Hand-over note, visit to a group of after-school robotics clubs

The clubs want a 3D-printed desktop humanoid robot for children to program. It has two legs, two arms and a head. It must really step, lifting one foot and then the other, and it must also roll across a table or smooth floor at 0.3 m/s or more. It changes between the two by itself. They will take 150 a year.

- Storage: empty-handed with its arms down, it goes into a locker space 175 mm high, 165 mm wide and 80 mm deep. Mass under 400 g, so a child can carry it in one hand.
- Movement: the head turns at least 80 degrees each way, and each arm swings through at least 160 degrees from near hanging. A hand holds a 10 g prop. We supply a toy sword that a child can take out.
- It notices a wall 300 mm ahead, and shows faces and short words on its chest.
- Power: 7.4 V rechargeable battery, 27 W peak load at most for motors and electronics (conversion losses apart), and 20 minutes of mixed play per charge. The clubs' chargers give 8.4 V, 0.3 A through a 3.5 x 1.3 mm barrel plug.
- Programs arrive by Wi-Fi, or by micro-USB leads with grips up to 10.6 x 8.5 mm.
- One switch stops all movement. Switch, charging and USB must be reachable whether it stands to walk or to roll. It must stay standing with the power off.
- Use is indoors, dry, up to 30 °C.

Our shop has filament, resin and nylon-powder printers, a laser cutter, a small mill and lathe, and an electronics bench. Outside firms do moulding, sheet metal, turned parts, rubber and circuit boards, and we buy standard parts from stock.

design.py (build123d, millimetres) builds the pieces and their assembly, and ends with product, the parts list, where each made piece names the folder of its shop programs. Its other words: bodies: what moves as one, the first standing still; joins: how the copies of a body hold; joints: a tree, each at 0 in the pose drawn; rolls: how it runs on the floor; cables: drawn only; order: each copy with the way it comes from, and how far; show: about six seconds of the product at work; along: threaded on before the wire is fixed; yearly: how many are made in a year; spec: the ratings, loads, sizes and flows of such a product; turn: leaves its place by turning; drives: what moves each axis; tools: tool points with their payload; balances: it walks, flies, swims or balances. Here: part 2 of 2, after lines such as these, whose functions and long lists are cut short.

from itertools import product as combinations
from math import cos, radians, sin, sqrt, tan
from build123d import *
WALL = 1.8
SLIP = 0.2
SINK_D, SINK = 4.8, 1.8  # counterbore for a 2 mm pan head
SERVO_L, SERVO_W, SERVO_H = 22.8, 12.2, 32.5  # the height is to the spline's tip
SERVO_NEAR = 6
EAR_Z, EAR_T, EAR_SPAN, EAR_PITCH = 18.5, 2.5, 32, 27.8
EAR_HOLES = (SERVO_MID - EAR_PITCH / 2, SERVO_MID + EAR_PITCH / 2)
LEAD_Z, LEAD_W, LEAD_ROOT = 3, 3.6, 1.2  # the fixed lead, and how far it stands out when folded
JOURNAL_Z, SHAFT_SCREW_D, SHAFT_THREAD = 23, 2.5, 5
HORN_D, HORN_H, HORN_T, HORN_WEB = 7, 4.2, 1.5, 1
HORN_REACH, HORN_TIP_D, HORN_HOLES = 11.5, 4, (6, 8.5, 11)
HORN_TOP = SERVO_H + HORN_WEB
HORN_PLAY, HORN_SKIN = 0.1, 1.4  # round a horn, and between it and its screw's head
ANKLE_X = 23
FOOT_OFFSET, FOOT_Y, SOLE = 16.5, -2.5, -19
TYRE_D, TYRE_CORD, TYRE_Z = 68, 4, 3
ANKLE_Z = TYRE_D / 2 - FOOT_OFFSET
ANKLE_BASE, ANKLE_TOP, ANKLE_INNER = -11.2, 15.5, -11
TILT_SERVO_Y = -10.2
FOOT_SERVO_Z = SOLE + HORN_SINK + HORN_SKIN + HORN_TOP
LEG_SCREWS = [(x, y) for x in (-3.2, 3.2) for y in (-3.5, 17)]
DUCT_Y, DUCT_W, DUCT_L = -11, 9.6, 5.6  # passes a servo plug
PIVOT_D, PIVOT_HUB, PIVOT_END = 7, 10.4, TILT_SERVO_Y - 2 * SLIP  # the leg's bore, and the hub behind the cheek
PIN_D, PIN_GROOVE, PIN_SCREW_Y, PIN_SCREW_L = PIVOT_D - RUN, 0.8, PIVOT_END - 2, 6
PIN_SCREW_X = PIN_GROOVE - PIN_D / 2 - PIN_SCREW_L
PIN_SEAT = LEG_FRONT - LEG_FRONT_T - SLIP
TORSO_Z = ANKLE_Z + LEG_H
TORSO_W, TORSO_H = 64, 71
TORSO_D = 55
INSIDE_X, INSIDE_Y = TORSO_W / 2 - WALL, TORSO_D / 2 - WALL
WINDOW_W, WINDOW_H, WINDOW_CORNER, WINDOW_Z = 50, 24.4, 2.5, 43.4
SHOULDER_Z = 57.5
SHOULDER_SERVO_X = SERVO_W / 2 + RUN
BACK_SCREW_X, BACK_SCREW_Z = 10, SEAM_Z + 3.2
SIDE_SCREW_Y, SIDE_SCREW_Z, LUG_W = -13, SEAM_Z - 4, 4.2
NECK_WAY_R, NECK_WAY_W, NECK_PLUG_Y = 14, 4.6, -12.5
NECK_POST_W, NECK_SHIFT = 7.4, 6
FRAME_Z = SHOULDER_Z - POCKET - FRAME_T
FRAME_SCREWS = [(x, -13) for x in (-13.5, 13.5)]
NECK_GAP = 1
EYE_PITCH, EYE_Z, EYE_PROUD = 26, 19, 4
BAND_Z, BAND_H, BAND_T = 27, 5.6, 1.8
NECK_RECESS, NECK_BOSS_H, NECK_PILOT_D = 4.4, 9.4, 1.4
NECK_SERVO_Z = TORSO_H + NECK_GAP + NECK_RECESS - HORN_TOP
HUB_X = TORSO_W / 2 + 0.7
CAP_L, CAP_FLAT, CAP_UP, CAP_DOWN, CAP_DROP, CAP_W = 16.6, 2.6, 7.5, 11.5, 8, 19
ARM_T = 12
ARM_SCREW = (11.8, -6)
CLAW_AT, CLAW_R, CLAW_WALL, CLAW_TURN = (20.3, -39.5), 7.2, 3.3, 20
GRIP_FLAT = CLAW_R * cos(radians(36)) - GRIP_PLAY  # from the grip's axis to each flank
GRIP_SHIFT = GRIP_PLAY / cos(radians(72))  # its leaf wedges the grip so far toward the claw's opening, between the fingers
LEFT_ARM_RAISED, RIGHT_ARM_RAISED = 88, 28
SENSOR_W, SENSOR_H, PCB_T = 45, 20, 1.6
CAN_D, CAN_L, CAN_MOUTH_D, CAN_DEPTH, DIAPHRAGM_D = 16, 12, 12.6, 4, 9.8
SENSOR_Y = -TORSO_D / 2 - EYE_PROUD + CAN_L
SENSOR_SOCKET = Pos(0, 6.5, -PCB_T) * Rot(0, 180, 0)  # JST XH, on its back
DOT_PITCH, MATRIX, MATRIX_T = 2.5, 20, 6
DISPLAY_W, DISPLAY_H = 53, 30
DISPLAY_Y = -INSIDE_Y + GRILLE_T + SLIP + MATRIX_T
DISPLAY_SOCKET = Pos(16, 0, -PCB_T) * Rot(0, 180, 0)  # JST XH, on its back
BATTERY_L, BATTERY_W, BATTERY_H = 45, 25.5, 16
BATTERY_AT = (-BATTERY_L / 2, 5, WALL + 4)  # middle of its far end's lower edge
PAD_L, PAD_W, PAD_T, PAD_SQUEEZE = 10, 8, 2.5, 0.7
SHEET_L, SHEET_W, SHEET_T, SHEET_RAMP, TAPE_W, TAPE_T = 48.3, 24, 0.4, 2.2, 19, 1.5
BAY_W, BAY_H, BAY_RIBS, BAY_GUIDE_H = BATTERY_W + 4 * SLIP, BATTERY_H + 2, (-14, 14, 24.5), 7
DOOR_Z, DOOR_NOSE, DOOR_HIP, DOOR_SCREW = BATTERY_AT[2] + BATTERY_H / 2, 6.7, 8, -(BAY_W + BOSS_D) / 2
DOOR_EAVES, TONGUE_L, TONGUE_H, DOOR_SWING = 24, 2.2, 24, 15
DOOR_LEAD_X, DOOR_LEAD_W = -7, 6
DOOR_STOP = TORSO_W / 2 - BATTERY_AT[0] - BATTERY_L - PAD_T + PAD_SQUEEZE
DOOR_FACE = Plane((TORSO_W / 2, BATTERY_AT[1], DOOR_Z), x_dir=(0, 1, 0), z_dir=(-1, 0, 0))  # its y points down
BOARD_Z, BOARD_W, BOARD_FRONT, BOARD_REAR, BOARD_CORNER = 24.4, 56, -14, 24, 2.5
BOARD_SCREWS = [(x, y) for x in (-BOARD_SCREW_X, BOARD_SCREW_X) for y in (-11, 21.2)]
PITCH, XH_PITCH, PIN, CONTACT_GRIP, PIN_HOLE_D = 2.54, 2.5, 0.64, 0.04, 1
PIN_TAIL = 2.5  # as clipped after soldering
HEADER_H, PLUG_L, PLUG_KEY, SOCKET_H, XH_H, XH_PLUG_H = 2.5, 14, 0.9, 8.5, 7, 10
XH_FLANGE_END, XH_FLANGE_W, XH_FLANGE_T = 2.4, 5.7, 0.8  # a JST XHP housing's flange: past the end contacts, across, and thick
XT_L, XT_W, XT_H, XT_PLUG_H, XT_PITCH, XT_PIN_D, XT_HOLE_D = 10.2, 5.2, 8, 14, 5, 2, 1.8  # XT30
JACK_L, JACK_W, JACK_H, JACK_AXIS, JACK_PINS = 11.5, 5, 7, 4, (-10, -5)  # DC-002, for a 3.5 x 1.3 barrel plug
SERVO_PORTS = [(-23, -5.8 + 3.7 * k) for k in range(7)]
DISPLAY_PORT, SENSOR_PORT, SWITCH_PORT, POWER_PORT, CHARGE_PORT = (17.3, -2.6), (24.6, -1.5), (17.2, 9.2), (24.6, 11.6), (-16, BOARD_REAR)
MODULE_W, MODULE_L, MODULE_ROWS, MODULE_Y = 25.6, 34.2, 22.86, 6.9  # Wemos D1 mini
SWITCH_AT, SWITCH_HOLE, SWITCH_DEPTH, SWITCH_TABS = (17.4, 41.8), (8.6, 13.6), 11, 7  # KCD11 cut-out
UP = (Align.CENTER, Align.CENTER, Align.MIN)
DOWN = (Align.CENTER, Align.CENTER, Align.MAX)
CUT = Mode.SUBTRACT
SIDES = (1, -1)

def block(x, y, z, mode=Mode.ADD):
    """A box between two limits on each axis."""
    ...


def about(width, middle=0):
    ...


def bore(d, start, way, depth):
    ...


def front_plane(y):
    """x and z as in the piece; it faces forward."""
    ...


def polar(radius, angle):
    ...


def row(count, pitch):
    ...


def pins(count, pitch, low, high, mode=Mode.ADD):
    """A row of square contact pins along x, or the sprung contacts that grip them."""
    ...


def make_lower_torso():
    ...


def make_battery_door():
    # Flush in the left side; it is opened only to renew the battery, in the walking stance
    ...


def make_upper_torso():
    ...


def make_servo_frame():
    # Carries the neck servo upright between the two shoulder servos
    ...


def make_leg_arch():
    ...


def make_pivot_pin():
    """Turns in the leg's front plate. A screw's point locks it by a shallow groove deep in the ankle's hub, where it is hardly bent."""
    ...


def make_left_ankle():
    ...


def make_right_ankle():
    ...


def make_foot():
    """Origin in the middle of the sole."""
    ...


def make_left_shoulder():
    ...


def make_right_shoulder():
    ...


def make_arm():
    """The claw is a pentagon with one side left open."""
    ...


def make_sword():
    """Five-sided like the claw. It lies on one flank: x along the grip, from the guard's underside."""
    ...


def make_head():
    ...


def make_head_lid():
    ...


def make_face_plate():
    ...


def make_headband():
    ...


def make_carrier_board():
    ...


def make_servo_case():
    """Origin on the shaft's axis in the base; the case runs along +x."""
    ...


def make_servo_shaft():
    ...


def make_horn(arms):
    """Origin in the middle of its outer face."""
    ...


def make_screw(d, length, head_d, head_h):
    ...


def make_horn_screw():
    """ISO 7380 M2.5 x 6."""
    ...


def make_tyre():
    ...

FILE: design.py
def make_sensor_board():
    """Origin in the middle of its front face; z points forward."""
    with BuildPart() as board:
        Box(SENSOR_W, SENSOR_H, PCB_T, align=DOWN)
        with BuildSketch():
            with Locations((0, -7.2)):
                SlotOverall(10, 4)  # crystal
        extrude(amount=3.4)
        for x in row(3, 13):
            block(about(8.6, x), about(3.9, -2), (-PCB_T - 1.5, -PCB_T))
        add(SENSOR_SOCKET * make_xh_socket(4, PCB_T))
    return board.part


def make_sensor_can():
    # The fine gauze over its mouth isn't drawn
    with BuildPart() as can:
        Cylinder(CAN_D / 2, CAN_L, align=UP)
        fillet(can.edges().sort_by(Axis.Z)[-1], 1)
        bore(CAN_MOUTH_D, (0, 0, CAN_L), (0, 0, -1), CAN_DEPTH)
    return can.part


def make_sensor_liner():
    with BuildPart() as liner:
        Cylinder(CAN_MOUTH_D / 2, CAN_DEPTH - 0.5, align=UP)
        Cylinder(DIAPHRAGM_D / 2, CAN_DEPTH, align=UP, mode=CUT)
    return liner.part


def make_sensor_cone():
    with BuildPart() as cone:
        Cylinder(DIAPHRAGM_D / 2, CAN_DEPTH - 1.2, align=UP)
        with Locations((0, 0, CAN_DEPTH - 1.2)):
            Cone(0.5, 3.5, 1.6, align=DOWN, mode=CUT)
    return cone.part


def make_display_board():
    """Origin in the middle of its front face; z points forward."""
    with BuildPart() as board:
        Box(DISPLAY_W, DISPLAY_H, PCB_T, align=DOWN)
        block(about(18, -12), about(7.5, -7), (-PCB_T - 2, -PCB_T))  # HT16K33
        add(DISPLAY_SOCKET * make_xh_socket(4, PCB_T))
    return board.part


def make_led_matrix():
    """Two blocks of 8 x 8 dots."""
    with BuildPart() as leds:
        Box(2 * MATRIX, MATRIX, MATRIX_T - 0.1, align=UP)
        with GridLocations(DOT_PITCH, DOT_PITCH, 16, 8):
            Cylinder(0.95, MATRIX_T, align=UP)
    return leds.part


def make_controller():
    """Origin between the two pin rows, on the sockets' top; USB toward +y."""
    with BuildPart() as module:
        with BuildSketch(Plane.XY.offset(HEADER_H)) as outline:
            Rectangle(MODULE_W, MODULE_L)
            fillet(outline.vertices().group_by(Axis.Y)[0], 3.5)
        extrude(amount=1)
        block(about(16), (-MODULE_L / 2, 24 - MODULE_L / 2), (HEADER_H + 1, HEADER_H + 1.8))
        block(about(12), (-9.5, 5.5), (HEADER_H + 1.8, HEADER_H + 4))
        block(about(7.5), (MODULE_L / 2 - 5.5, MODULE_L / 2), (0, HEADER_H))
        block(about(6.9), (MODULE_L / 2 - 4, MODULE_L / 2), about(1.8, HEADER_H / 2), CUT)
        for x in about(MODULE_ROWS):
            block(about(PITCH, x), about(8 * PITCH), (0, HEADER_H))
            for y in row(8, PITCH):
                block(about(PIN, x), about(PIN, y), (-6, 0))
    return module.part


def make_module_socket():
    with BuildPart() as socket:
        Box(8 * PITCH, PITCH, SOCKET_H, align=UP)
        pins(8, PITCH, -PIN_TAIL, 0)
        pins(8, PITCH, SOCKET_H - 6.5, SOCKET_H, CUT)
    return socket.part


def make_servo_header():
    """Three pins, and a wall whose two ribs run in the JR plug's bevels: turned round, the plug stops on them."""
    end, wall, rib = 3 * PITCH / 2, -PITCH / 2 - 0.05, PLUG_KEY - 0.05
    with BuildPart() as header:
        block(about(3 * PITCH), (wall, PITCH / 2), (0, HEADER_H))
        with BuildSketch():
            Polygon((-end, wall - 0.7), (end, wall - 0.7), (end, wall + rib), (end - rib, wall), (rib - end, wall), (-end, wall + rib), align=None)
        extrude(amount=HEADER_H + 7)
        pins(3, PITCH, -PIN_TAIL, HEADER_H + 6)
    return header.part


def make_servo_plug():
    with BuildPart() as plug:
        Box(3 * PITCH, PITCH, PLUG_L, align=UP)
        chamfer(plug.edges().filter_by(Axis.Z).group_by(Axis.Y)[0], PLUG_KEY)
        pins(3, PITCH, 0, 6.5, CUT)
    return plug.part


def make_xh_socket(count, tail=PIN_TAIL):
    length = (count + 1) * XH_PITCH
    with BuildPart() as socket:
        block(about(length), (-3.4, 2.35), (0, XH_H))
        block(about(length - 1.6), (-2.6, 1.55), (2, XH_H), CUT)
        block(about(1.2), (-3.4, -2.6), (2, XH_H), CUT)
        pins(count, XH_PITCH, -tail, XH_H - 1)
    return socket.part


def make_xh_plug(count):
    with BuildPart() as plug:
        block(about((count + 1) * XH_PITCH - 1.7), (-2.55, 1.5), (2, XH_PLUG_H))
        block(about(1.1), (-3.3, -2.55), (2, XH_PLUG_H))
        block(about((count - 1) * XH_PITCH + 2 * XH_FLANGE_END), (-3.4, XH_FLANGE_W - 3.4), (XH_PLUG_H - XH_FLANGE_T, XH_PLUG_H))
        pins(count, XH_PITCH, 2, XH_H, CUT)
    return plug.part


def xt_outline(inset=0):
    """An XT30's section; its bevelled end is the key, and the minus pole."""
    with BuildSketch() as outline:
        Rectangle(XT_L - 2 * inset, XT_W - 2 * inset)
        chamfer(outline.vertices().group_by(Axis.X)[-1], 1.6 - inset * (2 - sqrt(2)))
    return outline.sketch


def make_power_socket():
    with BuildPart() as socket:
        extrude(xt_outline(), XT_H)
        extrude(Plane.XY.offset(XT_H) * xt_outline(0.6), 2.5 - XT_H, mode=CUT)
        with GridLocations(XT_PITCH, 0, 2, 1):
            Cylinder(XT_PIN_D / 2, XT_H - 1, align=UP)
            Cylinder((XT_HOLE_D - SLIP) / 2, PIN_TAIL, align=DOWN)
    return socket.part


def make_power_plug():
    with BuildPart() as plug:
        extrude(Plane.XY.offset(XT_H) * xt_outline(), XT_PLUG_H - XT_H)
        extrude(Plane.XY.offset(XT_H) * xt_outline(0.7), 3 - XT_H)
        with GridLocations(XT_PITCH, 0, 2, 1):
            Cylinder((XT_PIN_D - CONTACT_GRIP) / 2, XT_H, align=UP, mode=CUT)
    return plug.part


def make_charge_socket():
    """Origin under its mouth, which looks along +y."""
    with BuildPart() as socket:
        block(about(JACK_W), (-JACK_L, 0), (0, JACK_H))
        with BuildSketch(front_plane(0)):
            with Locations((0, JACK_AXIS)):
                Circle(3.8 / 2)
                Circle(1.3 / 2, mode=CUT)
        extrude(amount=9, mode=CUT)
        for y in JACK_PINS:
            block(about(PIN), about(PIN, y), (-PIN_TAIL, 0))
    return socket.part


def make_battery():
    """Origin in the middle of its far end; the leads leave the other, at +z."""
    with BuildPart() as battery:
        with BuildSketch():
            RectangleRounded(BATTERY_W, BATTERY_H, 2)
        extrude(amount=BATTERY_L)
        fillet(battery.faces().filter_by(Plane.XY).edges(), 1)
    return battery.part


def make_foam_pad():
    """The door squeezes it onto the battery's end."""
    with BuildPart() as pad:
        Box(PAD_L, PAD_W, PAD_T, align=UP)
    return pad.part


def make_mounting_tape():
    """Holds the upper insulator under the board, clear of the solder tails."""
    with BuildPart() as tape:
        Box(TAPE_W, SHEET_W, TAPE_T, align=DOWN)
    return tape.part


def make_insulator():
    """Shields the battery from screw heads and solder tails. The end toward the door is creased into a lead-in."""
    with BuildPart() as sheet:
        with BuildSketch(Plane.XZ):
            line = [(0, 0), (SHEET_L, 0), (SHEET_L + SHEET_RAMP, -TAPE_T)]
            Polygon(*[(x, z - SHEET_T) for x, z in line], *line[::-1], align=None)
        extrude(amount=SHEET_W / 2, both=True)
    return sheet.part


def make_switch():
    """Origin in the panel's face; z points out of it."""
    width, height = (size - SLIP for size in SWITCH_HOLE)
    with BuildPart() as switch:
        Box(width, height, SWITCH_DEPTH, align=DOWN)
        Box(width + 2, height + 1.6, 1.5, align=UP)
        with BuildSketch(Plane.YZ):
            Polygon((-5, 1.5), (5, 1.5), (5, 4), (0, 2.4), (-5, 2.2), align=None)
        extrude(amount=3, both=True)
        with BuildSketch(Plane.YZ):
            Polygon((-height / 2 - 0.5, -WALL), (-height / 2, -6), (height / 2, -6), (height / 2 + 0.5, -WALL), align=None)
        extrude(amount=2, both=True)
        for y in about(SWITCH_TABS):
            block(about(2.4), about(0.6, y), (-SWITCH_DEPTH - 5, -SWITCH_DEPTH))
    return switch.part


# Where things stand

def frame_at(origin, x_dir, z_dir):
    return Plane(origin, x_dir=x_dir, z_dir=z_dir).location


def on_axis(origin, way):
    return Plane(origin, z_dir=way).location


TORSO_AT = Pos(0, 0, TORSO_Z)
HEAD_AT = TORSO_AT * Pos(0, 0, TORSO_H + NECK_GAP)
BOARD_TOP = TORSO_AT * Pos(0, 0, BOARD_Z + PCB_T)
ANKLES = [Pos(side * ANKLE_X, 0, ANKLE_Z) * Rot(0, -side * 90, 0) for side in SIDES]
FEET = [ankle * Pos(side * FOOT_OFFSET, FOOT_Y, SOLE) * Rot(0, 0, 90) for side, ankle in zip(SIDES, ANKLES)]
ARMS = [TORSO_AT * Pos(side * HUB_X, 0, SHOULDER_Z) * Rot(-raised, 0, 0) * frame_at((0, 0, 0), (side, 0, 0), (0, -side, 0))
        for side, raised in zip(SIDES, (LEFT_ARM_RAISED, RIGHT_ARM_RAISED))]
SWORD_AT = ARMS[0] * Pos(polar(GRIP_SHIFT, 270 - CLAW_TURN)) * frame_at((*CLAW_AT, ARM_T / 2), (0, 0, 1), polar(1, 162 - CLAW_TURN)) * Pos(0, 0, -GRIP_FLAT)
SENSOR_AT = HEAD_AT * front_plane(SENSOR_Y).location * Pos(0, EYE_Z)
DISPLAY_AT = TORSO_AT * front_plane(DISPLAY_Y).location * Pos(0, WINDOW_Z)
BATTERY_BASE = TORSO_AT * Pos(BATTERY_AT) * frame_at((0, 0, BATTERY_H / 2), (0, 1, 0), (1, 0, 0))
DOOR_AT = TORSO_AT * DOOR_FACE.location
SWITCH_FACE = TORSO_AT * frame_at((SWITCH_AT[0], TORSO_D / 2, SWITCH_AT[1]), (-1, 0, 0), (0, 1, 0))

# Servo cases, and their shafts, whose x runs along the horn: left and right ankle, left and right shoulder, neck; then the feet
TILT_SERVOS = [ankle * frame_at((0, TILT_SERVO_Y, 0), (0, 0, 1), (0, 1, 0)) for ankle in ANKLES]
TILT_SHAFTS = [frame_at((side * ANKLE_X, TILT_SERVO_Y, ANKLE_Z), (0, 0, 1), (0, 1, 0)) for side in SIDES]
SHOULDER_SERVOS = [TORSO_AT * frame_at((side * SHOULDER_SERVO_X, 0, SHOULDER_Z), (0, 1, 0), (side, 0, 0)) for side in SIDES]
SHOULDER_SHAFTS = [arm * frame_at((SHOULDER_SERVO_X - HUB_X, 0, 0), (0, -1, 0), (1, 0, 0)) for arm in ARMS]
NECK_SERVO = TORSO_AT * frame_at((0, 0, NECK_SERVO_Z), (0, 1, 0), (0, 0, 1))
NECK_SHAFT = TORSO_AT * Pos(0, 0, NECK_SERVO_Z)
FOOT_SERVOS = [ankle * frame_at((side * FOOT_OFFSET, FOOT_Y, FOOT_SERVO_Z), (0, 1, 0), (0, 0, -1)) for side, ankle in zip(SIDES, ANKLES)]
SERVOS = [*TILT_SERVOS, *SHOULDER_SERVOS, NECK_SERVO]
SHAFTS = [*TILT_SHAFTS, *SHOULDER_SHAFTS, NECK_SHAFT]
EAR_SCREWS = [*(servo * Pos(EAR_HOLES[1], 0, EAR_Z + EAR_T) for servo in TILT_SERVOS),
              *(servo * Pos(x, 0, EAR_Z + EAR_T) for servo in SERVOS[2:] for x in EAR_HOLES),
              *(servo * on_axis((x, 0, EAR_Z), (0, 0, -1)) for servo in FOOT_SERVOS for x in EAR_HOLES)]
SIGNAL_SOCKETS = [BOARD_TOP * Pos(port) * Rot(0, 0, -90) for port in (DISPLAY_PORT, SENSOR_PORT)]
MODULE_PLUGS = [DISPLAY_AT * DISPLAY_SOCKET, SENSOR_AT * SENSOR_SOCKET]
SWITCH_SOCKET, POWER_SOCKET = BOARD_TOP * Pos(SWITCH_PORT), BOARD_TOP * Pos(POWER_PORT) * Rot(0, 0, -90)
INSULATORS = [TORSO_AT * Pos(BATTERY_AT), TORSO_AT * Pos(*BATTERY_AT[:2], BOARD_Z - TAPE_T - SHEET_T) * Rot(180, 0, 0)]


if __name__ == "__main__":
    servo_case, servo_shaft, single_horn, double_horn = make_servo_case(), make_servo_shaft(), make_horn(1), make_horn(2)
    long_screw, short_screw = make_screw(2, 8, 3.8, 1.66), make_screw(2, 6, 3.8, 1.66)
    horn_screw, neck_screw = make_horn_screw(), make_screw(1.7, 6, 3.2, 1.41)
    pivot_pin, foot, tyre, arm = make_pivot_pin(), make_foot(), make_tyre(), make_arm()
    can, liner, cone = make_sensor_can(), make_sensor_liner(), make_sensor_cone()
    module_socket, servo_header, servo_plug = make_module_socket(), make_servo_header(), make_servo_plug()
    signal_socket, signal_plug, insulator = make_xh_socket(4), make_xh_plug(4), make_insulator()
    assembly = Compound(children=[
        TORSO_AT * make_lower_torso(),  # Lower torso-1
        TORSO_AT * make_upper_torso(),  # Upper torso-1
        TORSO_AT * Pos(0, 0, FRAME_Z) * make_servo_frame(),  # Servo frame-1
        Pos(0, 0, ANKLE_Z) * make_leg_arch(),  # Leg arch-1
        *[on_axis((side * ANKLE_X, PIN_SEAT, ANKLE_Z), (0, 1, 0)) * pivot_pin for side in SIDES],  # Pivot pin
        *[place * on_axis((side * PIN_SCREW_X, PIN_SCREW_Y, 0), (-side, 0, 0)) * short_screw for side, place in zip(SIDES, ANKLES)],  # Pivot screw
        ANKLES[0] * make_left_ankle(),  # Left ankle-1
        ANKLES[1] * make_right_ankle(),  # Right ankle-1
        *[place * foot for place in FEET],  # Foot
        *[place * Pos(0, 0, TYRE_Z) * tyre for place in FEET],  # Tyre
        ARMS[0] * make_left_shoulder(),  # Left shoulder-1
        ARMS[1] * make_right_shoulder(),  # Right shoulder-1
        *[place * arm for place in ARMS],  # Arm
        SWORD_AT * make_sword(),  # Sword-1
        HEAD_AT * make_head(),  # Head-1
        HEAD_AT * make_head_lid(),  # Head lid-1
        HEAD_AT * make_face_plate(),  # Face plate-1
        HEAD_AT * Pos(0, 0, BAND_Z) * make_headband(),  # Headband-1
        *[place * servo_case for place in SERVOS],  # Servo
        *[place * servo_shaft for place in SHAFTS],  # Servo shaft
        *[place * servo_case for place in FOOT_SERVOS],  # Foot servo
        *[place * servo_shaft for place in FOOT_SERVOS],  # Foot servo shaft
        *[place * Pos(0, 0, HORN_TOP) * single_horn for place in SHAFTS[:4]],  # Single horn
        *[place * Pos(0, 0, HORN_TOP) * double_horn for place in (*FOOT_SERVOS, NECK_SHAFT)],  # Double horn
        *[place * Pos(0, 0, HORN_TOP + HORN_SKIN) * horn_screw for place in SHAFTS + FOOT_SERVOS],  # Horn screw
        *[place * long_screw for place in EAR_SCREWS],  # Ear screw
        *[HEAD_AT * on_axis((side * HORN_HOLES[1], 0, NECK_RECESS - HORN_T), (0, 0, -1)) * neck_screw for side in SIDES],  # Neck screw
        *[TORSO_AT * Pos(x, y, WALL) * short_screw for x, y in LEG_SCREWS],  # Leg screw
        *[BOARD_TOP * Pos(x, y) * short_screw for x, y in BOARD_SCREWS],  # Board screw
        *[TORSO_AT * on_axis((x, y, FRAME_Z), (0, 0, -1)) * long_screw for x, y in FRAME_SCREWS],  # Frame screw
        *[TORSO_AT * on_axis((side * BACK_SCREW_X, TORSO_D / 2, BACK_SCREW_Z), (0, 1, 0)) * long_screw for side in SIDES],  # Back screw
        *[TORSO_AT * on_axis((side * (TORSO_W / 2 - SINK), SIDE_SCREW_Y, SIDE_SCREW_Z), (side, 0, 0)) * short_screw for side in SIDES],  # Side screw
        *[place * on_axis((*ARM_SCREW, side * (SINK - CAP_W / 2)), (0, 0, -side)) * long_screw for side, place in zip(SIDES, ARMS)],  # Arm screw
        SENSOR_AT * make_sensor_board(),  # Sensor board-1
        *[SENSOR_AT * Pos(x, 0) * can for x in about(EYE_PITCH)],  # Sensor can
        *[SENSOR_AT * Pos(x, 0, CAN_L - CAN_DEPTH) * liner for x in about(EYE_PITCH)],  # Sensor liner
        *[SENSOR_AT * Pos(x, 0, CAN_L - CAN_DEPTH) * cone for x in about(EYE_PITCH)],  # Sensor cone
        DISPLAY_AT * make_display_board(),  # Display board-1
        DISPLAY_AT * make_led_matrix(),  # LED matrix-1
        TORSO_AT * Pos(0, 0, BOARD_Z) * make_carrier_board(),  # Carrier board-1
        *[BOARD_TOP * Pos(x, MODULE_Y) * Rot(0, 0, 90) * module_socket for x in about(MODULE_ROWS)],  # Module socket
        BOARD_TOP * Pos(0, MODULE_Y, SOCKET_H) * make_controller(),  # Controller-1
        *[BOARD_TOP * Pos(port) * servo_header for port in SERVO_PORTS],  # Servo header
        *[BOARD_TOP * Pos(*port, HEADER_H) * servo_plug for port in SERVO_PORTS],  # Servo plug
        *[place * signal_socket for place in SIGNAL_SOCKETS],  # Signal socket
        *[place * signal_plug for place in SIGNAL_SOCKETS + MODULE_PLUGS],  # Signal plug
        SWITCH_SOCKET * make_xh_socket(2),  # Switch socket-1
        SWITCH_SOCKET * make_xh_plug(2),  # Switch plug-1
        POWER_SOCKET * make_power_socket(),  # Power socket-1
        POWER_SOCKET * make_power_plug(),  # Power plug-1
        BOARD_TOP * Pos(CHARGE_PORT) * make_charge_socket(),  # Charge socket-1
        BATTERY_BASE * make_battery(),  # Battery-1
        *[place * insulator for place in INSULATORS],  # Insulator
        TORSO_AT * Pos(0, BATTERY_AT[1], BOARD_Z) * make_mounting_tape(),  # Mounting tape-1
        DOOR_AT * make_battery_door(),  # Battery door-1
        DOOR_AT * Pos(0, 0, DOOR_STOP) * make_foam_pad(),  # Foam pad-1
        DOOR_AT * on_axis((DOOR_SCREW, 0, SINK), (0, 0, -1)) * short_screw,  # Door screw-1
        SWITCH_FACE * make_switch(),  # Switch-1
    ])


# Leads

CORE_D, SIGNAL_D, POWER_D = 1.1, 1, 1.5
SERVO_CORES = ("#5a2d14 plastic", "#d8200f plastic", "#f58a12 plastic")
SIGNAL_CORES = ("#d8200f plastic", "#f2d020 plastic", "#2a8a3a plastic", "black plastic")


def spot(place, x=0, y=0, z=0):
    return (place * Pos(x, y, z)).position


def way(place, x, y, z):
    return spot(place, x, y, z) - place.position


def lead(corners, across, finishes, d=CORE_D):
    """The cores of a flat lead, side by side along across at its start, through rounded corners (body, point); without a body it hangs free."""
    radius = 3.1 * d + (len(finishes) - 1) * d / 2
    ways = [(b - a).normalized() for (_, a), (_, b) in zip(corners, corners[1:])]
    stations = [(*corners[0], ways[0], Vector(across))]
    for (body, corner), (_, following), before, after in zip(corners[1:], corners[2:], ways, ways[1:]):
        angle, side = before.get_angle(after), stations[-1][3]
        reach = min(radius * tan(radians(angle / 2)), (corner - stations[-1][1]).length, (following - corner).length)
        if (corner - before * reach - stations[-1][1]).length > 0.5:
            stations.append((body, corner - before * reach, before, side))
        if angle > 1:
            stations.append((body, corner + after * reach, after, side.rotate(Axis((0, 0, 0), before.cross(after)), angle)))
    if (corners[-1][1] - stations[-1][1]).length < 0.5:
        stations[-1] = (*corners[-1], ways[-1], stations[-1][3])
    else:
        stations.append((*corners[-1], ways[-1], stations[-1][3]))
    return [{"d": d, "finish": finish, "through": [[body, point + side * shift, heading] for body, point, heading, side in stations if body]}
            for finish, shift in zip(finishes, row(len(finishes), d))]


def in_torso(*points):
    return [("torso", spot(TORSO_AT, *point)) for point in points]


PLUG_TOP = BOARD_Z + PCB_T + HEADER_H + PLUG_L
XH_TOP = BOARD_Z + PCB_T + XH_PLUG_H
LOOM_Z = PLUG_TOP + 4.6  # the leads cross the torso at this height


def to_port(k):
    return in_torso((*SERVO_PORTS[k], LOOM_Z), (*SERVO_PORTS[k], PLUG_TOP))


def outlet(servo):
    return spot(servo, -SERVO_NEAR, 0, LEAD_Z)


def leg_leads(k):
    """Both leads of one leg meet behind the ankle's cheek, loop out between the legs and rise through the arch."""
    side, body, ankle = SIDES[k], ("left ankle", "right ankle")[k], ANKLES[k]

    def in_ankle(*points):
        return [(body, spot(ankle, side * x, y, z)) for x, y, z in points]

    def rise(x, y, duct_y):
        loop = [(None, point) for _, point in in_ankle((x, y, ANKLE_X - 6)) + in_torso((side * 8, duct_y, -14))]
        return in_ankle((x, y, ANKLE_TOP - 3)) + loop + in_torso((side * 2.3, duct_y, -7), (side * 2.3, duct_y, 12), (side * 2.3, duct_y - 1.6, BOARD_Z),
                                                                 (side * 2.3, duct_y - 1.1, 36), (side * 2.3 - 8, duct_y - 1, LOOM_Z))

    front, back, under, beside = DUCT_Y - 1.2, DUCT_Y + 1.2, -SERVO_NEAR - 4, PIVOT_HUB / 2 + 2.5
    tilt = [(body, outlet(TILT_SERVOS[k]))] + in_ankle((0, TILT_SERVO_Y + LEAD_Z, under), (beside, -11.4, under))
    level = FOOT_SERVO_Z - LEAD_Z
    foot = [(body, outlet(FOOT_SERVOS[k]))] + in_ankle((FOOT_OFFSET, -13.2, level), (13, -11.4, 4), (2, -11.4, 8))
    return (lead(tilt + rise(beside, -11.4, front) + to_port(6 - 2 * k), way(ankle, 1, 0, 0), SERVO_CORES)
            + lead(foot + rise(-1, -11.4, back) + to_port(5 - 2 * k), way(ankle, 1, 0, 0), SERVO_CORES))


def trunk_leads():
    x, y = SHOULDER_SERVO_X + LEAD_Z, -13.6
    left = in_torso((x, -SERVO_NEAR, SHOULDER_Z), (x, y, SHOULDER_Z), (x, y, LOOM_Z - 2), (-6, y, LOOM_Z)) + to_port(2)
    right = in_torso((-x, -SERVO_NEAR, SHOULDER_Z), (-x, y, SHOULDER_Z), (1 - x, y, LOOM_Z - 1)) + to_port(1)
    neck = in_torso((0, -SERVO_NEAR, NECK_SERVO_Z + LEAD_Z), (0, -11, NECK_SERVO_Z + LEAD_Z), (-8, -11, LOOM_Z)) + to_port(0)
    return lead(left, (0, 0, 1), SERVO_CORES) + lead(right, (0, 0, 1), SERVO_CORES) + lead(neck, (1, 0, 0), SERVO_CORES)


def signal_leads():
    display = [("torso", spot(MODULE_PLUGS[0], z=XH_PLUG_H))] + in_torso((DISPLAY_SOCKET.position.X, DISPLAY_PORT[1], WINDOW_Z), (*DISPLAY_PORT, XH_TOP))
    level = EYE_Z + SENSOR_SOCKET.position.Y
    sensor = [("head", spot(MODULE_PLUGS[1], z=XH_PLUG_H))] + [("head", spot(HEAD_AT, *p)) for p in ((0, 12, level), (0, 12, 12), (0, NECK_PLUG_Y, 12))]
    sensor += in_torso((0, NECK_PLUG_Y, LOOM_Z), (7, -7, LOOM_Z), (*SENSOR_PORT, LOOM_Z - 2), (*SENSOR_PORT, XH_TOP))
    return lead(display, (1, 0, 0), SIGNAL_CORES, SIGNAL_D) + lead(sensor, (1, 0, 0), SIGNAL_CORES, SIGNAL_D)

def power_leads():
    """The battery's leads rise in the door's groove to their plug; the switch's two go to theirs."""
    end_x, gap_x, low = BATTERY_AT[0] + BATTERY_L, (BOARD_W / 2 + INSIDE_X) / 2, BATTERY_AT[2] + BATTERY_H - 2.5
    top, cores = BOARD_Z + PCB_T + XT_PLUG_H, []
    poles = zip(about(POWER_D + SLIP, BATTERY_AT[1] + DOOR_LEAD_X), about(XT_PITCH, POWER_PORT[1])[::-1], (top + 7, top + 5), ("red plastic", "black plastic"))
    for y, pole_y, high, finish in poles:
        cores += lead(in_torso((end_x, y, low), (gap_x, y, low), (gap_x, y, top - 2), (POWER_PORT[0] + 1, y, high), (POWER_PORT[0], pole_y, high), (POWER_PORT[0], pole_y, top)), (0, 1, 0), [finish], POWER_D)
    (lower_tab, upper_tab), (inner, outer), y = about(SWITCH_TABS, SWITCH_AT[1]), about(XH_PITCH, SWITCH_PORT[0]), SWITCH_PORT[1]
    tab_end = TORSO_D / 2 - SWITCH_DEPTH - 5
    lower = in_torso((SWITCH_AT[0], tab_end + 4, lower_tab), (SWITCH_AT[0], tab_end + 4, SWITCH_AT[1]), (inner, y, SWITCH_AT[1]), (inner, y, XH_TOP))
    upper = in_torso((outer, tab_end + 1, upper_tab), (outer, y, upper_tab), (outer, y, XH_TOP))
    return cores + [core for path in (lower, upper) for core in lead(path, (1, 0, 0), ["black plastic"], SIGNAL_D)]


# The product

def copies(name, *numbers):
    return [f"{name}-{n}" for n in numbers]


def put(names, way=None, travel=15):
    return {"put": [names] if isinstance(names, str) else names, **({"from": way, "travel": travel} if way else {})}


def printed(folder, finish="#262c2e plastic"):
    return {"folder": folder, "material": "PLA", "finish": finish}


def bought(name, finish, material, grams, **more):
    return {"bought": name, "finish": finish, "material": material, "grams": grams, **more}


def leg_steps(n):
    """One ankle with its two servos and its foot, built on the bench."""
    out, name = (SIDES[n - 1], 0, 0), ("Left", "Right")[n - 1]
    inward = (-out[0], 0, 0)
    tyre_on = {"put": [f"Tyre-{n}"], "in_place": "opened"}  # the ring is stretched over the rim
    return [
        {"group": f"{name} foot", "steps": [put(f"Foot-{n}"), tyre_on, put(f"Double horn-{n}", inward)]},
        {"group": f"{name} leg", "steps": [
            put(f"{name} ankle-1"),
            put([f"Servo-{n}", f"Servo shaft-{n}"], BEHIND, 35), put(f"Ear screw-{n}", BEHIND, 25), put(f"Single horn-{n}", BEHIND),
            put([f"Foot servo-{n}", f"Foot servo shaft-{n}"], inward, 40),
            {"put": [f"Ear screw-{2 * n + 7}"], "path": [Vector(inward) * 9, (0, 0, 15)]}, put(f"Ear screw-{2 * n + 8}", inward, 35),
            put(f"@{name} foot", out), put(f"Horn screw-{n + 5}", out)]},
        put(f"@{name} leg", BELOW, 65), put(f"Horn screw-{n}", BEHIND), put(f"Pivot pin-{n}", AHEAD), put(f"Pivot screw-{n}", BELOW)]


def arm_steps(n):
    side, name = SIDES[n - 1], ("Left", "Right")[n - 1]
    out = (side, 0, 0)
    return [{"group": f"{name} arm", "steps": [
                put(f"{name} shoulder-1"), put(f"Single horn-{n + 2}", out, 20), put(f"Arm-{n}", out, 20), put(f"Arm screw-{n}", way(ARMS[n - 1], 0, 0, -side), 10)]},
            put(f"@{name} arm", out), put(f"Horn screw-{n + 2}", out, 25)]


def hinge(name, on, moves, at, axis, span=None):
    return {"name": name, "type": "hinge", "on": on, "moves": moves, "at": at, "axis": axis, **({"range": span} if span else {})}


ABOVE, BELOW, AHEAD, BEHIND, LEFT, RIGHT = (0, 0, 1), (0, 0, -1), (0, -1, 0), (0, 1, 0), (1, 0, 0), (-1, 0, 0)
CREAM = "#f3e0cc plastic"
SERVO = "MG90S metal-gear micro servo, 180 degrees, 4.8 to 6 V, 0.18 N m"
FOOT_SERVO = "MG90S metal-gear micro servo, continuous rotation, 4.8 to 6 V, 0.18 N m"
SENSOR = "HC-SR04 ultrasonic module with JST XH socket, 5 V 15 mA"
DISPLAY = "16 x 8 LED matrix module with HT16K33 and JST XH socket, 5 V 0.2 A"
SHAFT_TAP = [{"male": False, "d": SHAFT_SCREW_D, "pitch": 0.45, "from": [0, 0, SERVO_H], "to": [0, 0, SERVO_H - SHAFT_THREAD]}]
STALL, RATED, SERVO_SPEED = 0.18, 0.09, 600  # N m at 4.8 V, and degrees a second
ARM_LOW, ARM_SWING = 6, 180  # the arms' travel starts just forward of hanging, where the sword clears the wheel by 1 mm
ARM_CLEAR = 45  # raised so far, claw and sword clear the swinging wheel by 6 mm
ROLLING, CARRYING, FLAT, PUSHING = 0, 65, 90, 130  # an ankle's angles
SENSOR_PARTS = ["Sensor board-1", *copies("Sensor can", 1, 2), *copies("Sensor liner", 1, 2), *copies("Sensor cone", 1, 2)]
SEVEN = range(1, 8)
SOCKETS = [*copies("Servo header", *SEVEN), *copies("Module socket", 1, 2), *copies("Signal socket", 1, 2), "Switch socket-1", "Power socket-1", "Charge socket-1"]

product = {
    "name": "Humanoid, a printed walking and rolling robot",
    "yearly": 150,
    "pieces": {
        "Lower torso": printed("lower_torso"),
        "Upper torso": printed("upper_torso"),
        "Servo frame": printed("servo_frame"),
        "Battery door": printed("battery_door"),
        "Leg arch": printed("leg_arch"),
        "Pivot pin": printed("pivot_pin"),
        "Left ankle": printed("left_ankle"),
        "Right ankle": printed("right_ankle"),
        "Foot": printed("foot"),
        "Left shoulder": printed("left_shoulder"),
        "Right shoulder": printed("right_shoulder"),
        "Arm": printed("arm", CREAM),
        "Sword": printed("sword"),
        "Head": printed("head"),
        "Head lid": printed("head_lid"),
        "Face plate": printed("face_plate", CREAM),
        "Headband": printed("headband", "#e8141a plastic"),
        "Carrier board": {"folder": "carrier_board", "material": "FR4", "finish": "#1d6b3a plastic"},
        "Tyre": bought("O-ring tyre, bore 58, cord 4, stretched 3 %", "black rubber", "rubber NBR", 3),
        "Servo": bought(SERVO, "#2b2926 plastic", "PA6", 12),
        "Servo shaft": bought(SERVO, "brass", "brass C360", 1.4, threads=SHAFT_TAP),
        "Foot servo": bought(FOOT_SERVO, "#2b2926 plastic", "PA6", 12),
        "Foot servo shaft": bought(FOOT_SERVO, "brass", "brass C360", 1.4, threads=SHAFT_TAP),
        "Single horn": bought("single-arm horn, 20-tooth spline", "black plastic", "PA6", 0.2),
        "Double horn": bought("double-arm horn, 20-tooth spline", "black plastic", "PA6", 0.3),
        "Horn screw": {"bought": "ISO7380 M2.5x6"},  # with a nylon locking patch, which isn't drawn
        "Ear screw": {"bought": "TAPPING 2x8"},
        "Frame screw": {"bought": "TAPPING 2x8"},
        "Back screw": {"bought": "TAPPING 2x8"},
        "Arm screw": {"bought": "TAPPING 2x8"},
        "Leg screw": {"bought": "TAPPING 2x6"},
        "Board screw": {"bought": "TAPPING 2x6"},
        "Side screw": {"bought": "TAPPING 2x6"},
        "Door screw": {"bought": "TAPPING 2x6"},
        "Pivot screw": {"bought": "TAPPING 2x6"},
        "Neck screw": {"bought": "TAPPING 1.7x6"},
        "Sensor board": bought(SENSOR, "#1c4fa0 plastic", "FR4", 4.5),
        "Sensor can": bought(SENSOR, "aluminium", "aluminium 1050-H14", 1.4),
        "Sensor liner": bought(SENSOR, "black plastic", "ABS", 0.2),
        "Sensor cone": bought(SENSOR, "#8a928e paint", "aluminium 1050-H14", 0.4),
        "Display board": bought(DISPLAY, "black plastic", "FR4", 5),
        "LED matrix": bought(DISPLAY, "#c4cac6 plastic", "PC", 5.6),
        "Controller": bought("Wemos D1 mini Wi-Fi controller module, 5 V 0.2 A", "#1c4fa0 plastic", "FR4", 5),
        "Module socket": bought("socket strip 1 x 8, 2.54 mm", "black plastic", "PA6", 0.6),
        "Servo header": bought("servo header keyed for a JR plug, 1 x 3, 2.54 mm, 3 A", "#e0c020 plastic", "PA6", 0.2),
        "Servo plug": bought("JR plug, 3-way, 3 A", "black plastic", "PA6", 0.4),
        "Signal socket": bought("JST XH socket, 4-way", "white plastic", "PA6", 0.4),
        "Signal plug": bought("JST XH plug, 4-way", "white plastic", "PA6", 0.4),
        "Switch socket": bought("JST XH socket, 2-way, 3 A", "white plastic", "PA6", 0.3),
        "Switch plug": bought("JST XH plug, 2-way, 3 A", "white plastic", "PA6", 0.2),
        "Power socket": bought("XT30UPB socket, upright, 15 A", "#e0c020 plastic", "PA6", 0.8),
        "Power plug": bought("XT30U plug, 15 A", "#e0c020 plastic", "PA6", 1),
        "Charge socket": bought("DC-002 barrel socket, 3.5 x 1.3, 1 A", "black plastic", "PA6", 0.6),  # its flat tags are drawn as pins
        "Battery": bought("lithium-polymer battery 2S, 7.4 V 600 mAh, 20 C (12 A), with 8 A protection circuit, balancer and thermistor", "#2f6fb8 plastic", "ABS", 35),
        "Foam pad": bought("self-adhesive foam pad 10 x 8 x 2.5", "#444444 plastic", "foam", 0.1),
        "Mounting tape": bought("double-sided mounting tape 19 x 1.5", "#dddddd plastic", "foam", 0.2),
        "Insulator": bought("self-adhesive polycarbonate insulating film, 0.4 mm", "black plastic", "PC", 0.5),
        "Switch": bought("KCD11 rocker switch, snap-in, 3 A", "black plastic", "PA6", 2),
    },
    "bodies": {
        "torso": ["Lower torso-1"],
        "head": ["Head-1", "Head lid-1", "Face plate-1", "Headband-1", "Servo shaft-5", "Double horn-3", "Horn screw-5", "Neck screw-1", "Neck screw-2", "Signal plug-4", *SENSOR_PARTS],
        "left arm": ["Left shoulder-1", "Arm-1", "Arm screw-1", "Servo shaft-3", "Single horn-3", "Horn screw-3", "Sword-1"],
        "right arm": ["Right shoulder-1", "Arm-2", "Arm screw-2", "Servo shaft-4", "Single horn-4", "Horn screw-4"],
        "left ankle": ["Left ankle-1", "Servo-1", "Foot servo-1", "Pivot pin-1", "Pivot screw-1", *copies("Ear screw", 1, 9, 10)],
        "right ankle": ["Right ankle-1", "Servo-2", "Foot servo-2", "Pivot pin-2", "Pivot screw-2", *copies("Ear screw", 2, 11, 12)],
        "left foot": ["Foot-1", "Tyre-1", "Foot servo shaft-1", "Double horn-1", "Horn screw-6"],
        "right foot": ["Foot-2", "Tyre-2", "Foot servo shaft-2", "Double horn-2", "Horn screw-7"],
    },
    "joins": [
        *[[f"Tyre-{n}", f"Foot-{n}", "press"] for n in (1, 2)],  # stretched into its groove, and drawn as it sits
        ["Sword-1", "Arm-1", "snap"],
        ["Headband-1", "Head lid-1", "snap"],
        ["Head lid-1", "Head-1", "snap"],
        ["Switch-1", "Lower torso-1", "snap"],
        ["Insulator-1", "Lower torso-1", "glue"],
        ["Insulator-2", "Mounting tape-1", "glue"],
        ["Mounting tape-1", "Carrier board-1", "glue"],
        ["Foam pad-1", "Battery door-1", "glue"],
        *[[part, "Carrier board-1", "solder"] for part in SOCKETS],
        # Plugs and sockets hold by their sprung contacts, and pull off by hand
        *[[f"Servo plug-{n}", f"Servo header-{n}", "press"] for n in SEVEN],
        *[[f"Signal plug-{n}", f"Signal socket-{n}", "press"] for n in (1, 2)],
        *[["Controller-1", f"Module socket-{n}", "press"] for n in (1, 2)],
        ["Power plug-1", "Power socket-1", "press"],
        ["Switch plug-1", "Switch socket-1", "press"],
        ["Signal plug-3", "Display board-1", "press"],
        ["Signal plug-4", "Sensor board-1", "press"],
    ],
    "joints": [
        hinge("neck", "torso", "head", HEAD_AT.position, (0, 0, 1), (-90, 90)),
        hinge("left shoulder", "torso", "left arm", ARMS[0].position, (-1, 0, 0), (ARM_LOW - LEFT_ARM_RAISED, ARM_LOW + ARM_SWING - LEFT_ARM_RAISED)),
        hinge("right shoulder", "torso", "right arm", ARMS[1].position, (-1, 0, 0), (ARM_LOW - RIGHT_ARM_RAISED, ARM_LOW + ARM_SWING - RIGHT_ARM_RAISED)),
        # To step, one ankle carries and the other pushes off: the body leans 25 degrees onto one flat sole, and turns about it.
        # The controller keeps four rules:
        # - The stance is changed one ankle after the other, so that a heel or a sole always bears.
        # - While an ankle is between 0 and 40 and moves, the arm on its side is raised to ARM_CLEAR or more.
        # - The ankles are never both beyond 110, where the feet would meet.
        # - The wheels take 0.5 s from rest to full speed, and back; the skids' toes catch a harder stop.
        hinge("left ankle", "torso", "left ankle", ANKLES[0].position, (0, 1, 0), (ROLLING, PUSHING)),
        hinge("right ankle", "torso", "right ankle", ANKLES[1].position, (0, -1, 0), (ROLLING, PUSHING)),
        hinge("left foot", "left ankle", "left foot", spot(FEET[0], z=TYRE_Z), (1, 0, 0)),
        hinge("right foot", "right ankle", "right foot", spot(FEET[1], z=TYRE_Z), (1, 0, 0)),
    ],
    "drives": [
        *[{"joint": joint, "by": [f"Servo-{n}", f"Servo shaft-{n}"], "rated": RATED, "peak": STALL, "speed": SERVO_SPEED, "brake": False}
          for n, joint in enumerate(("left ankle", "right ankle", "left shoulder", "right shoulder", "neck"), 1)],
        *[{"joint": joint, "by": [f"Foot servo-{n}", f"Foot servo shaft-{n}"], "rated": RATED, "peak": STALL, "speed": SERVO_SPEED, "brake": False}
          for n, joint in enumerate(("left foot", "right foot"), 1)],
    ],
    "tools": [{"on": f"Arm-{n}", "at": spot(arm_at, *CLAW_AT), "payload_kg": 0.01} for n, arm_at in enumerate(ARMS, 1)],
    "balances": True,  # it walks; in both stances it also stands without power
    "rolls": {"along": AHEAD, "wheels": [["left foot", "Tyre-1"], ["right foot", "Tyre-2"]]},
    # 7.4 V, 4.5 A at most (at 6.6 V; the battery gives 12 A and trips at 8): 22 AWG leads, XT30 plug J10, 6.3 A fuse F1, and transistor Q1.
    # The rocker switch on J11 is the only stop: it holds Q1 on, so that opening it, or a broken lead, cuts every drive.
    # An 8.4 V 0.3 A charger feeds the battery through J12 in the back and diode D1, in either stance and with the switch off.
    # 5 V, 8 A: the carrier's step-down converter. Its peak load is 5.3 A: the seven servos (0.7 A each at stall and as they start), the display,
    # the sensor, and the controller, which has its own reservoir behind diode D2, so that its USB port can't feed the servos past the switch.
    # 3.3 V, 0.2 A: the controller's own regulator, for its processor, its radio and the carrier's level shifter.
    # Each servo holds its own driver (and, but for the feet's, a potentiometer), and takes 5 V, ground and a pulse through its three-core lead:
    # J1 neck TX, J2 right shoulder RX, J3 left shoulder D0, J4 right foot D3, J5 right ankle D4, J6 left foot D7, J7 left ankle D8.
    # Four-core leads: J8 display (SCL D1 and SDA D2, shifted to 5 V by Q2 and Q3), J9 sensor (trigger D6, echo D5 through 1 k and 2 k).
    # The servos' leads are 250 mm long, the four-core ones 180 mm, the battery's and the switch's 80 mm:
    # the rest lies looped in the torso, as slack for the ankles, the neck and the lifted chest. Only their direct run is drawn
    "cables": [*leg_leads(0), *leg_leads(1), *trunk_leads(), *signal_leads(), *power_leads()],
    "order": [
        put("Leg arch-1"), put("Lower torso-1", ABOVE), put(copies("Leg screw", 1, 2, 3, 4), ABOVE, 65), put("Insulator-1", ABOVE, 60),
        {"group": "board", "steps": [
            put("Carrier board-1"),
            put(SOCKETS, ABOVE),
            put("Controller-1", ABOVE), put("Mounting tape-1", BELOW), put("Insulator-2", BELOW)]},
        put("@board", ABOVE, 45), put(copies("Board screw", 1, 2, 3, 4), ABOVE, 45),
        put("Battery-1", LEFT, 65), {"put": ["Power plug-1"], "path": [(0, 0, 5.5), (0, BATTERY_AT[1] - POWER_PORT[1], 0), (20, 0, 0)]},
        {"group": "door", "steps": [put("Battery door-1"), put("Foam pad-1", RIGHT)]},
        {"put": ["@door"], "turn": {"at": spot(DOOR_AT, BAY_W / 2), "axis": ABOVE, "angle": DOOR_SWING}, "path": [polar(3, DOOR_SWING - 90), (15, 0, 0)]},
        put("Door screw-1", LEFT),
        *leg_steps(1), *leg_steps(2),
        # The switch comes with its leads and plug on, and the plug passes through its cut-out
        put("Switch-1", BEHIND, 20),
        put([*copies("Servo plug", *SEVEN), *copies("Signal plug", 1, 2), "Switch plug-1"], ABOVE, 35),
        {"group": "display", "steps": [put(["Display board-1", "LED matrix-1"]), put("Signal plug-3", BEHIND)]},
        put("@display", ABOVE, 35),
        {"group": "chest", "steps": [
            put("Servo frame-1"),
            {"put": ["Servo-5", "Servo shaft-5"], "path": [(NECK_SHIFT, 0, 0), (0, 0, 25)]}, put(copies("Ear screw", 7, 8), ABOVE, 20),
            put(["Servo-3", "Servo shaft-3"], ABOVE, 20), put(copies("Ear screw", 3, 4), LEFT, 20),
            put(["Servo-4", "Servo shaft-4"], ABOVE, 20), put(copies("Ear screw", 5, 6), RIGHT, 20),
            put("Upper torso-1", ABOVE, 30), put(copies("Frame screw", 1, 2), BELOW)]},
        put("@chest", ABOVE, 20), put(copies("Back screw", 1, 2), BEHIND), put("Side screw-1", LEFT), put("Side screw-2", RIGHT),
        *arm_steps(1), *arm_steps(2),
        {"group": "skull", "steps": [put("Head-1"), put("Double horn-3", BELOW), put(copies("Neck screw", 1, 2), BELOW)]},
        put("@skull", ABOVE), put("Horn screw-5", ABOVE, 40),
        {"group": "eyes", "steps": [put("Face plate-1"), put(SENSOR_PARTS, BEHIND), put("Signal plug-4", BEHIND)]},
        put("@eyes", ABOVE, 30), put("Head lid-1", ABOVE), put("Headband-1", ABOVE),
        put("Sword-1", way(ARMS[0], 0, 0, 1), 25),
    ],
    "show": [
        {"move": {"roll": 120, "neck": 40, "left shoulder": 65}, "seconds": 1.2},
        {"move": {"left shoulder": ARM_CLEAR - LEFT_ARM_RAISED, "neck": -40, "right shoulder": ARM_CLEAR - RIGHT_ARM_RAISED}, "seconds": 0.6},
        {"move": {"left ankle": FLAT, "neck": 0}, "seconds": 0.5},
        {"move": {"right ankle": FLAT, "left shoulder": 20}, "seconds": 0.5},
        {"move": {"left ankle": PUSHING, "right ankle": CARRYING, "right shoulder": -20}, "seconds": 0.6},
        {"move": {"roll": 140}, "seconds": 0.3},
        {"move": {"left ankle": CARRYING, "right ankle": PUSHING, "right shoulder": 75, "left shoulder": 0}, "seconds": 1},
        {"move": {"roll": 160}, "seconds": 0.3},
        {"move": {"left ankle": FLAT, "right ankle": FLAT}, "seconds": 0.5},
        {"move": {"left ankle": ROLLING}, "seconds": 0.5},
        {"move": {"right ankle": ROLLING}, "seconds": 0.5},
        {"move": {"right shoulder": 0}, "seconds": 0.3},
    ],
    "spec": {"grams": 330, "volts": 7.4, "watts": 27,
             "loads": [{"joint": joint, "newton_metres": STALL} for joint in ("left ankle", "left foot", "left shoulder", "neck")]},
}
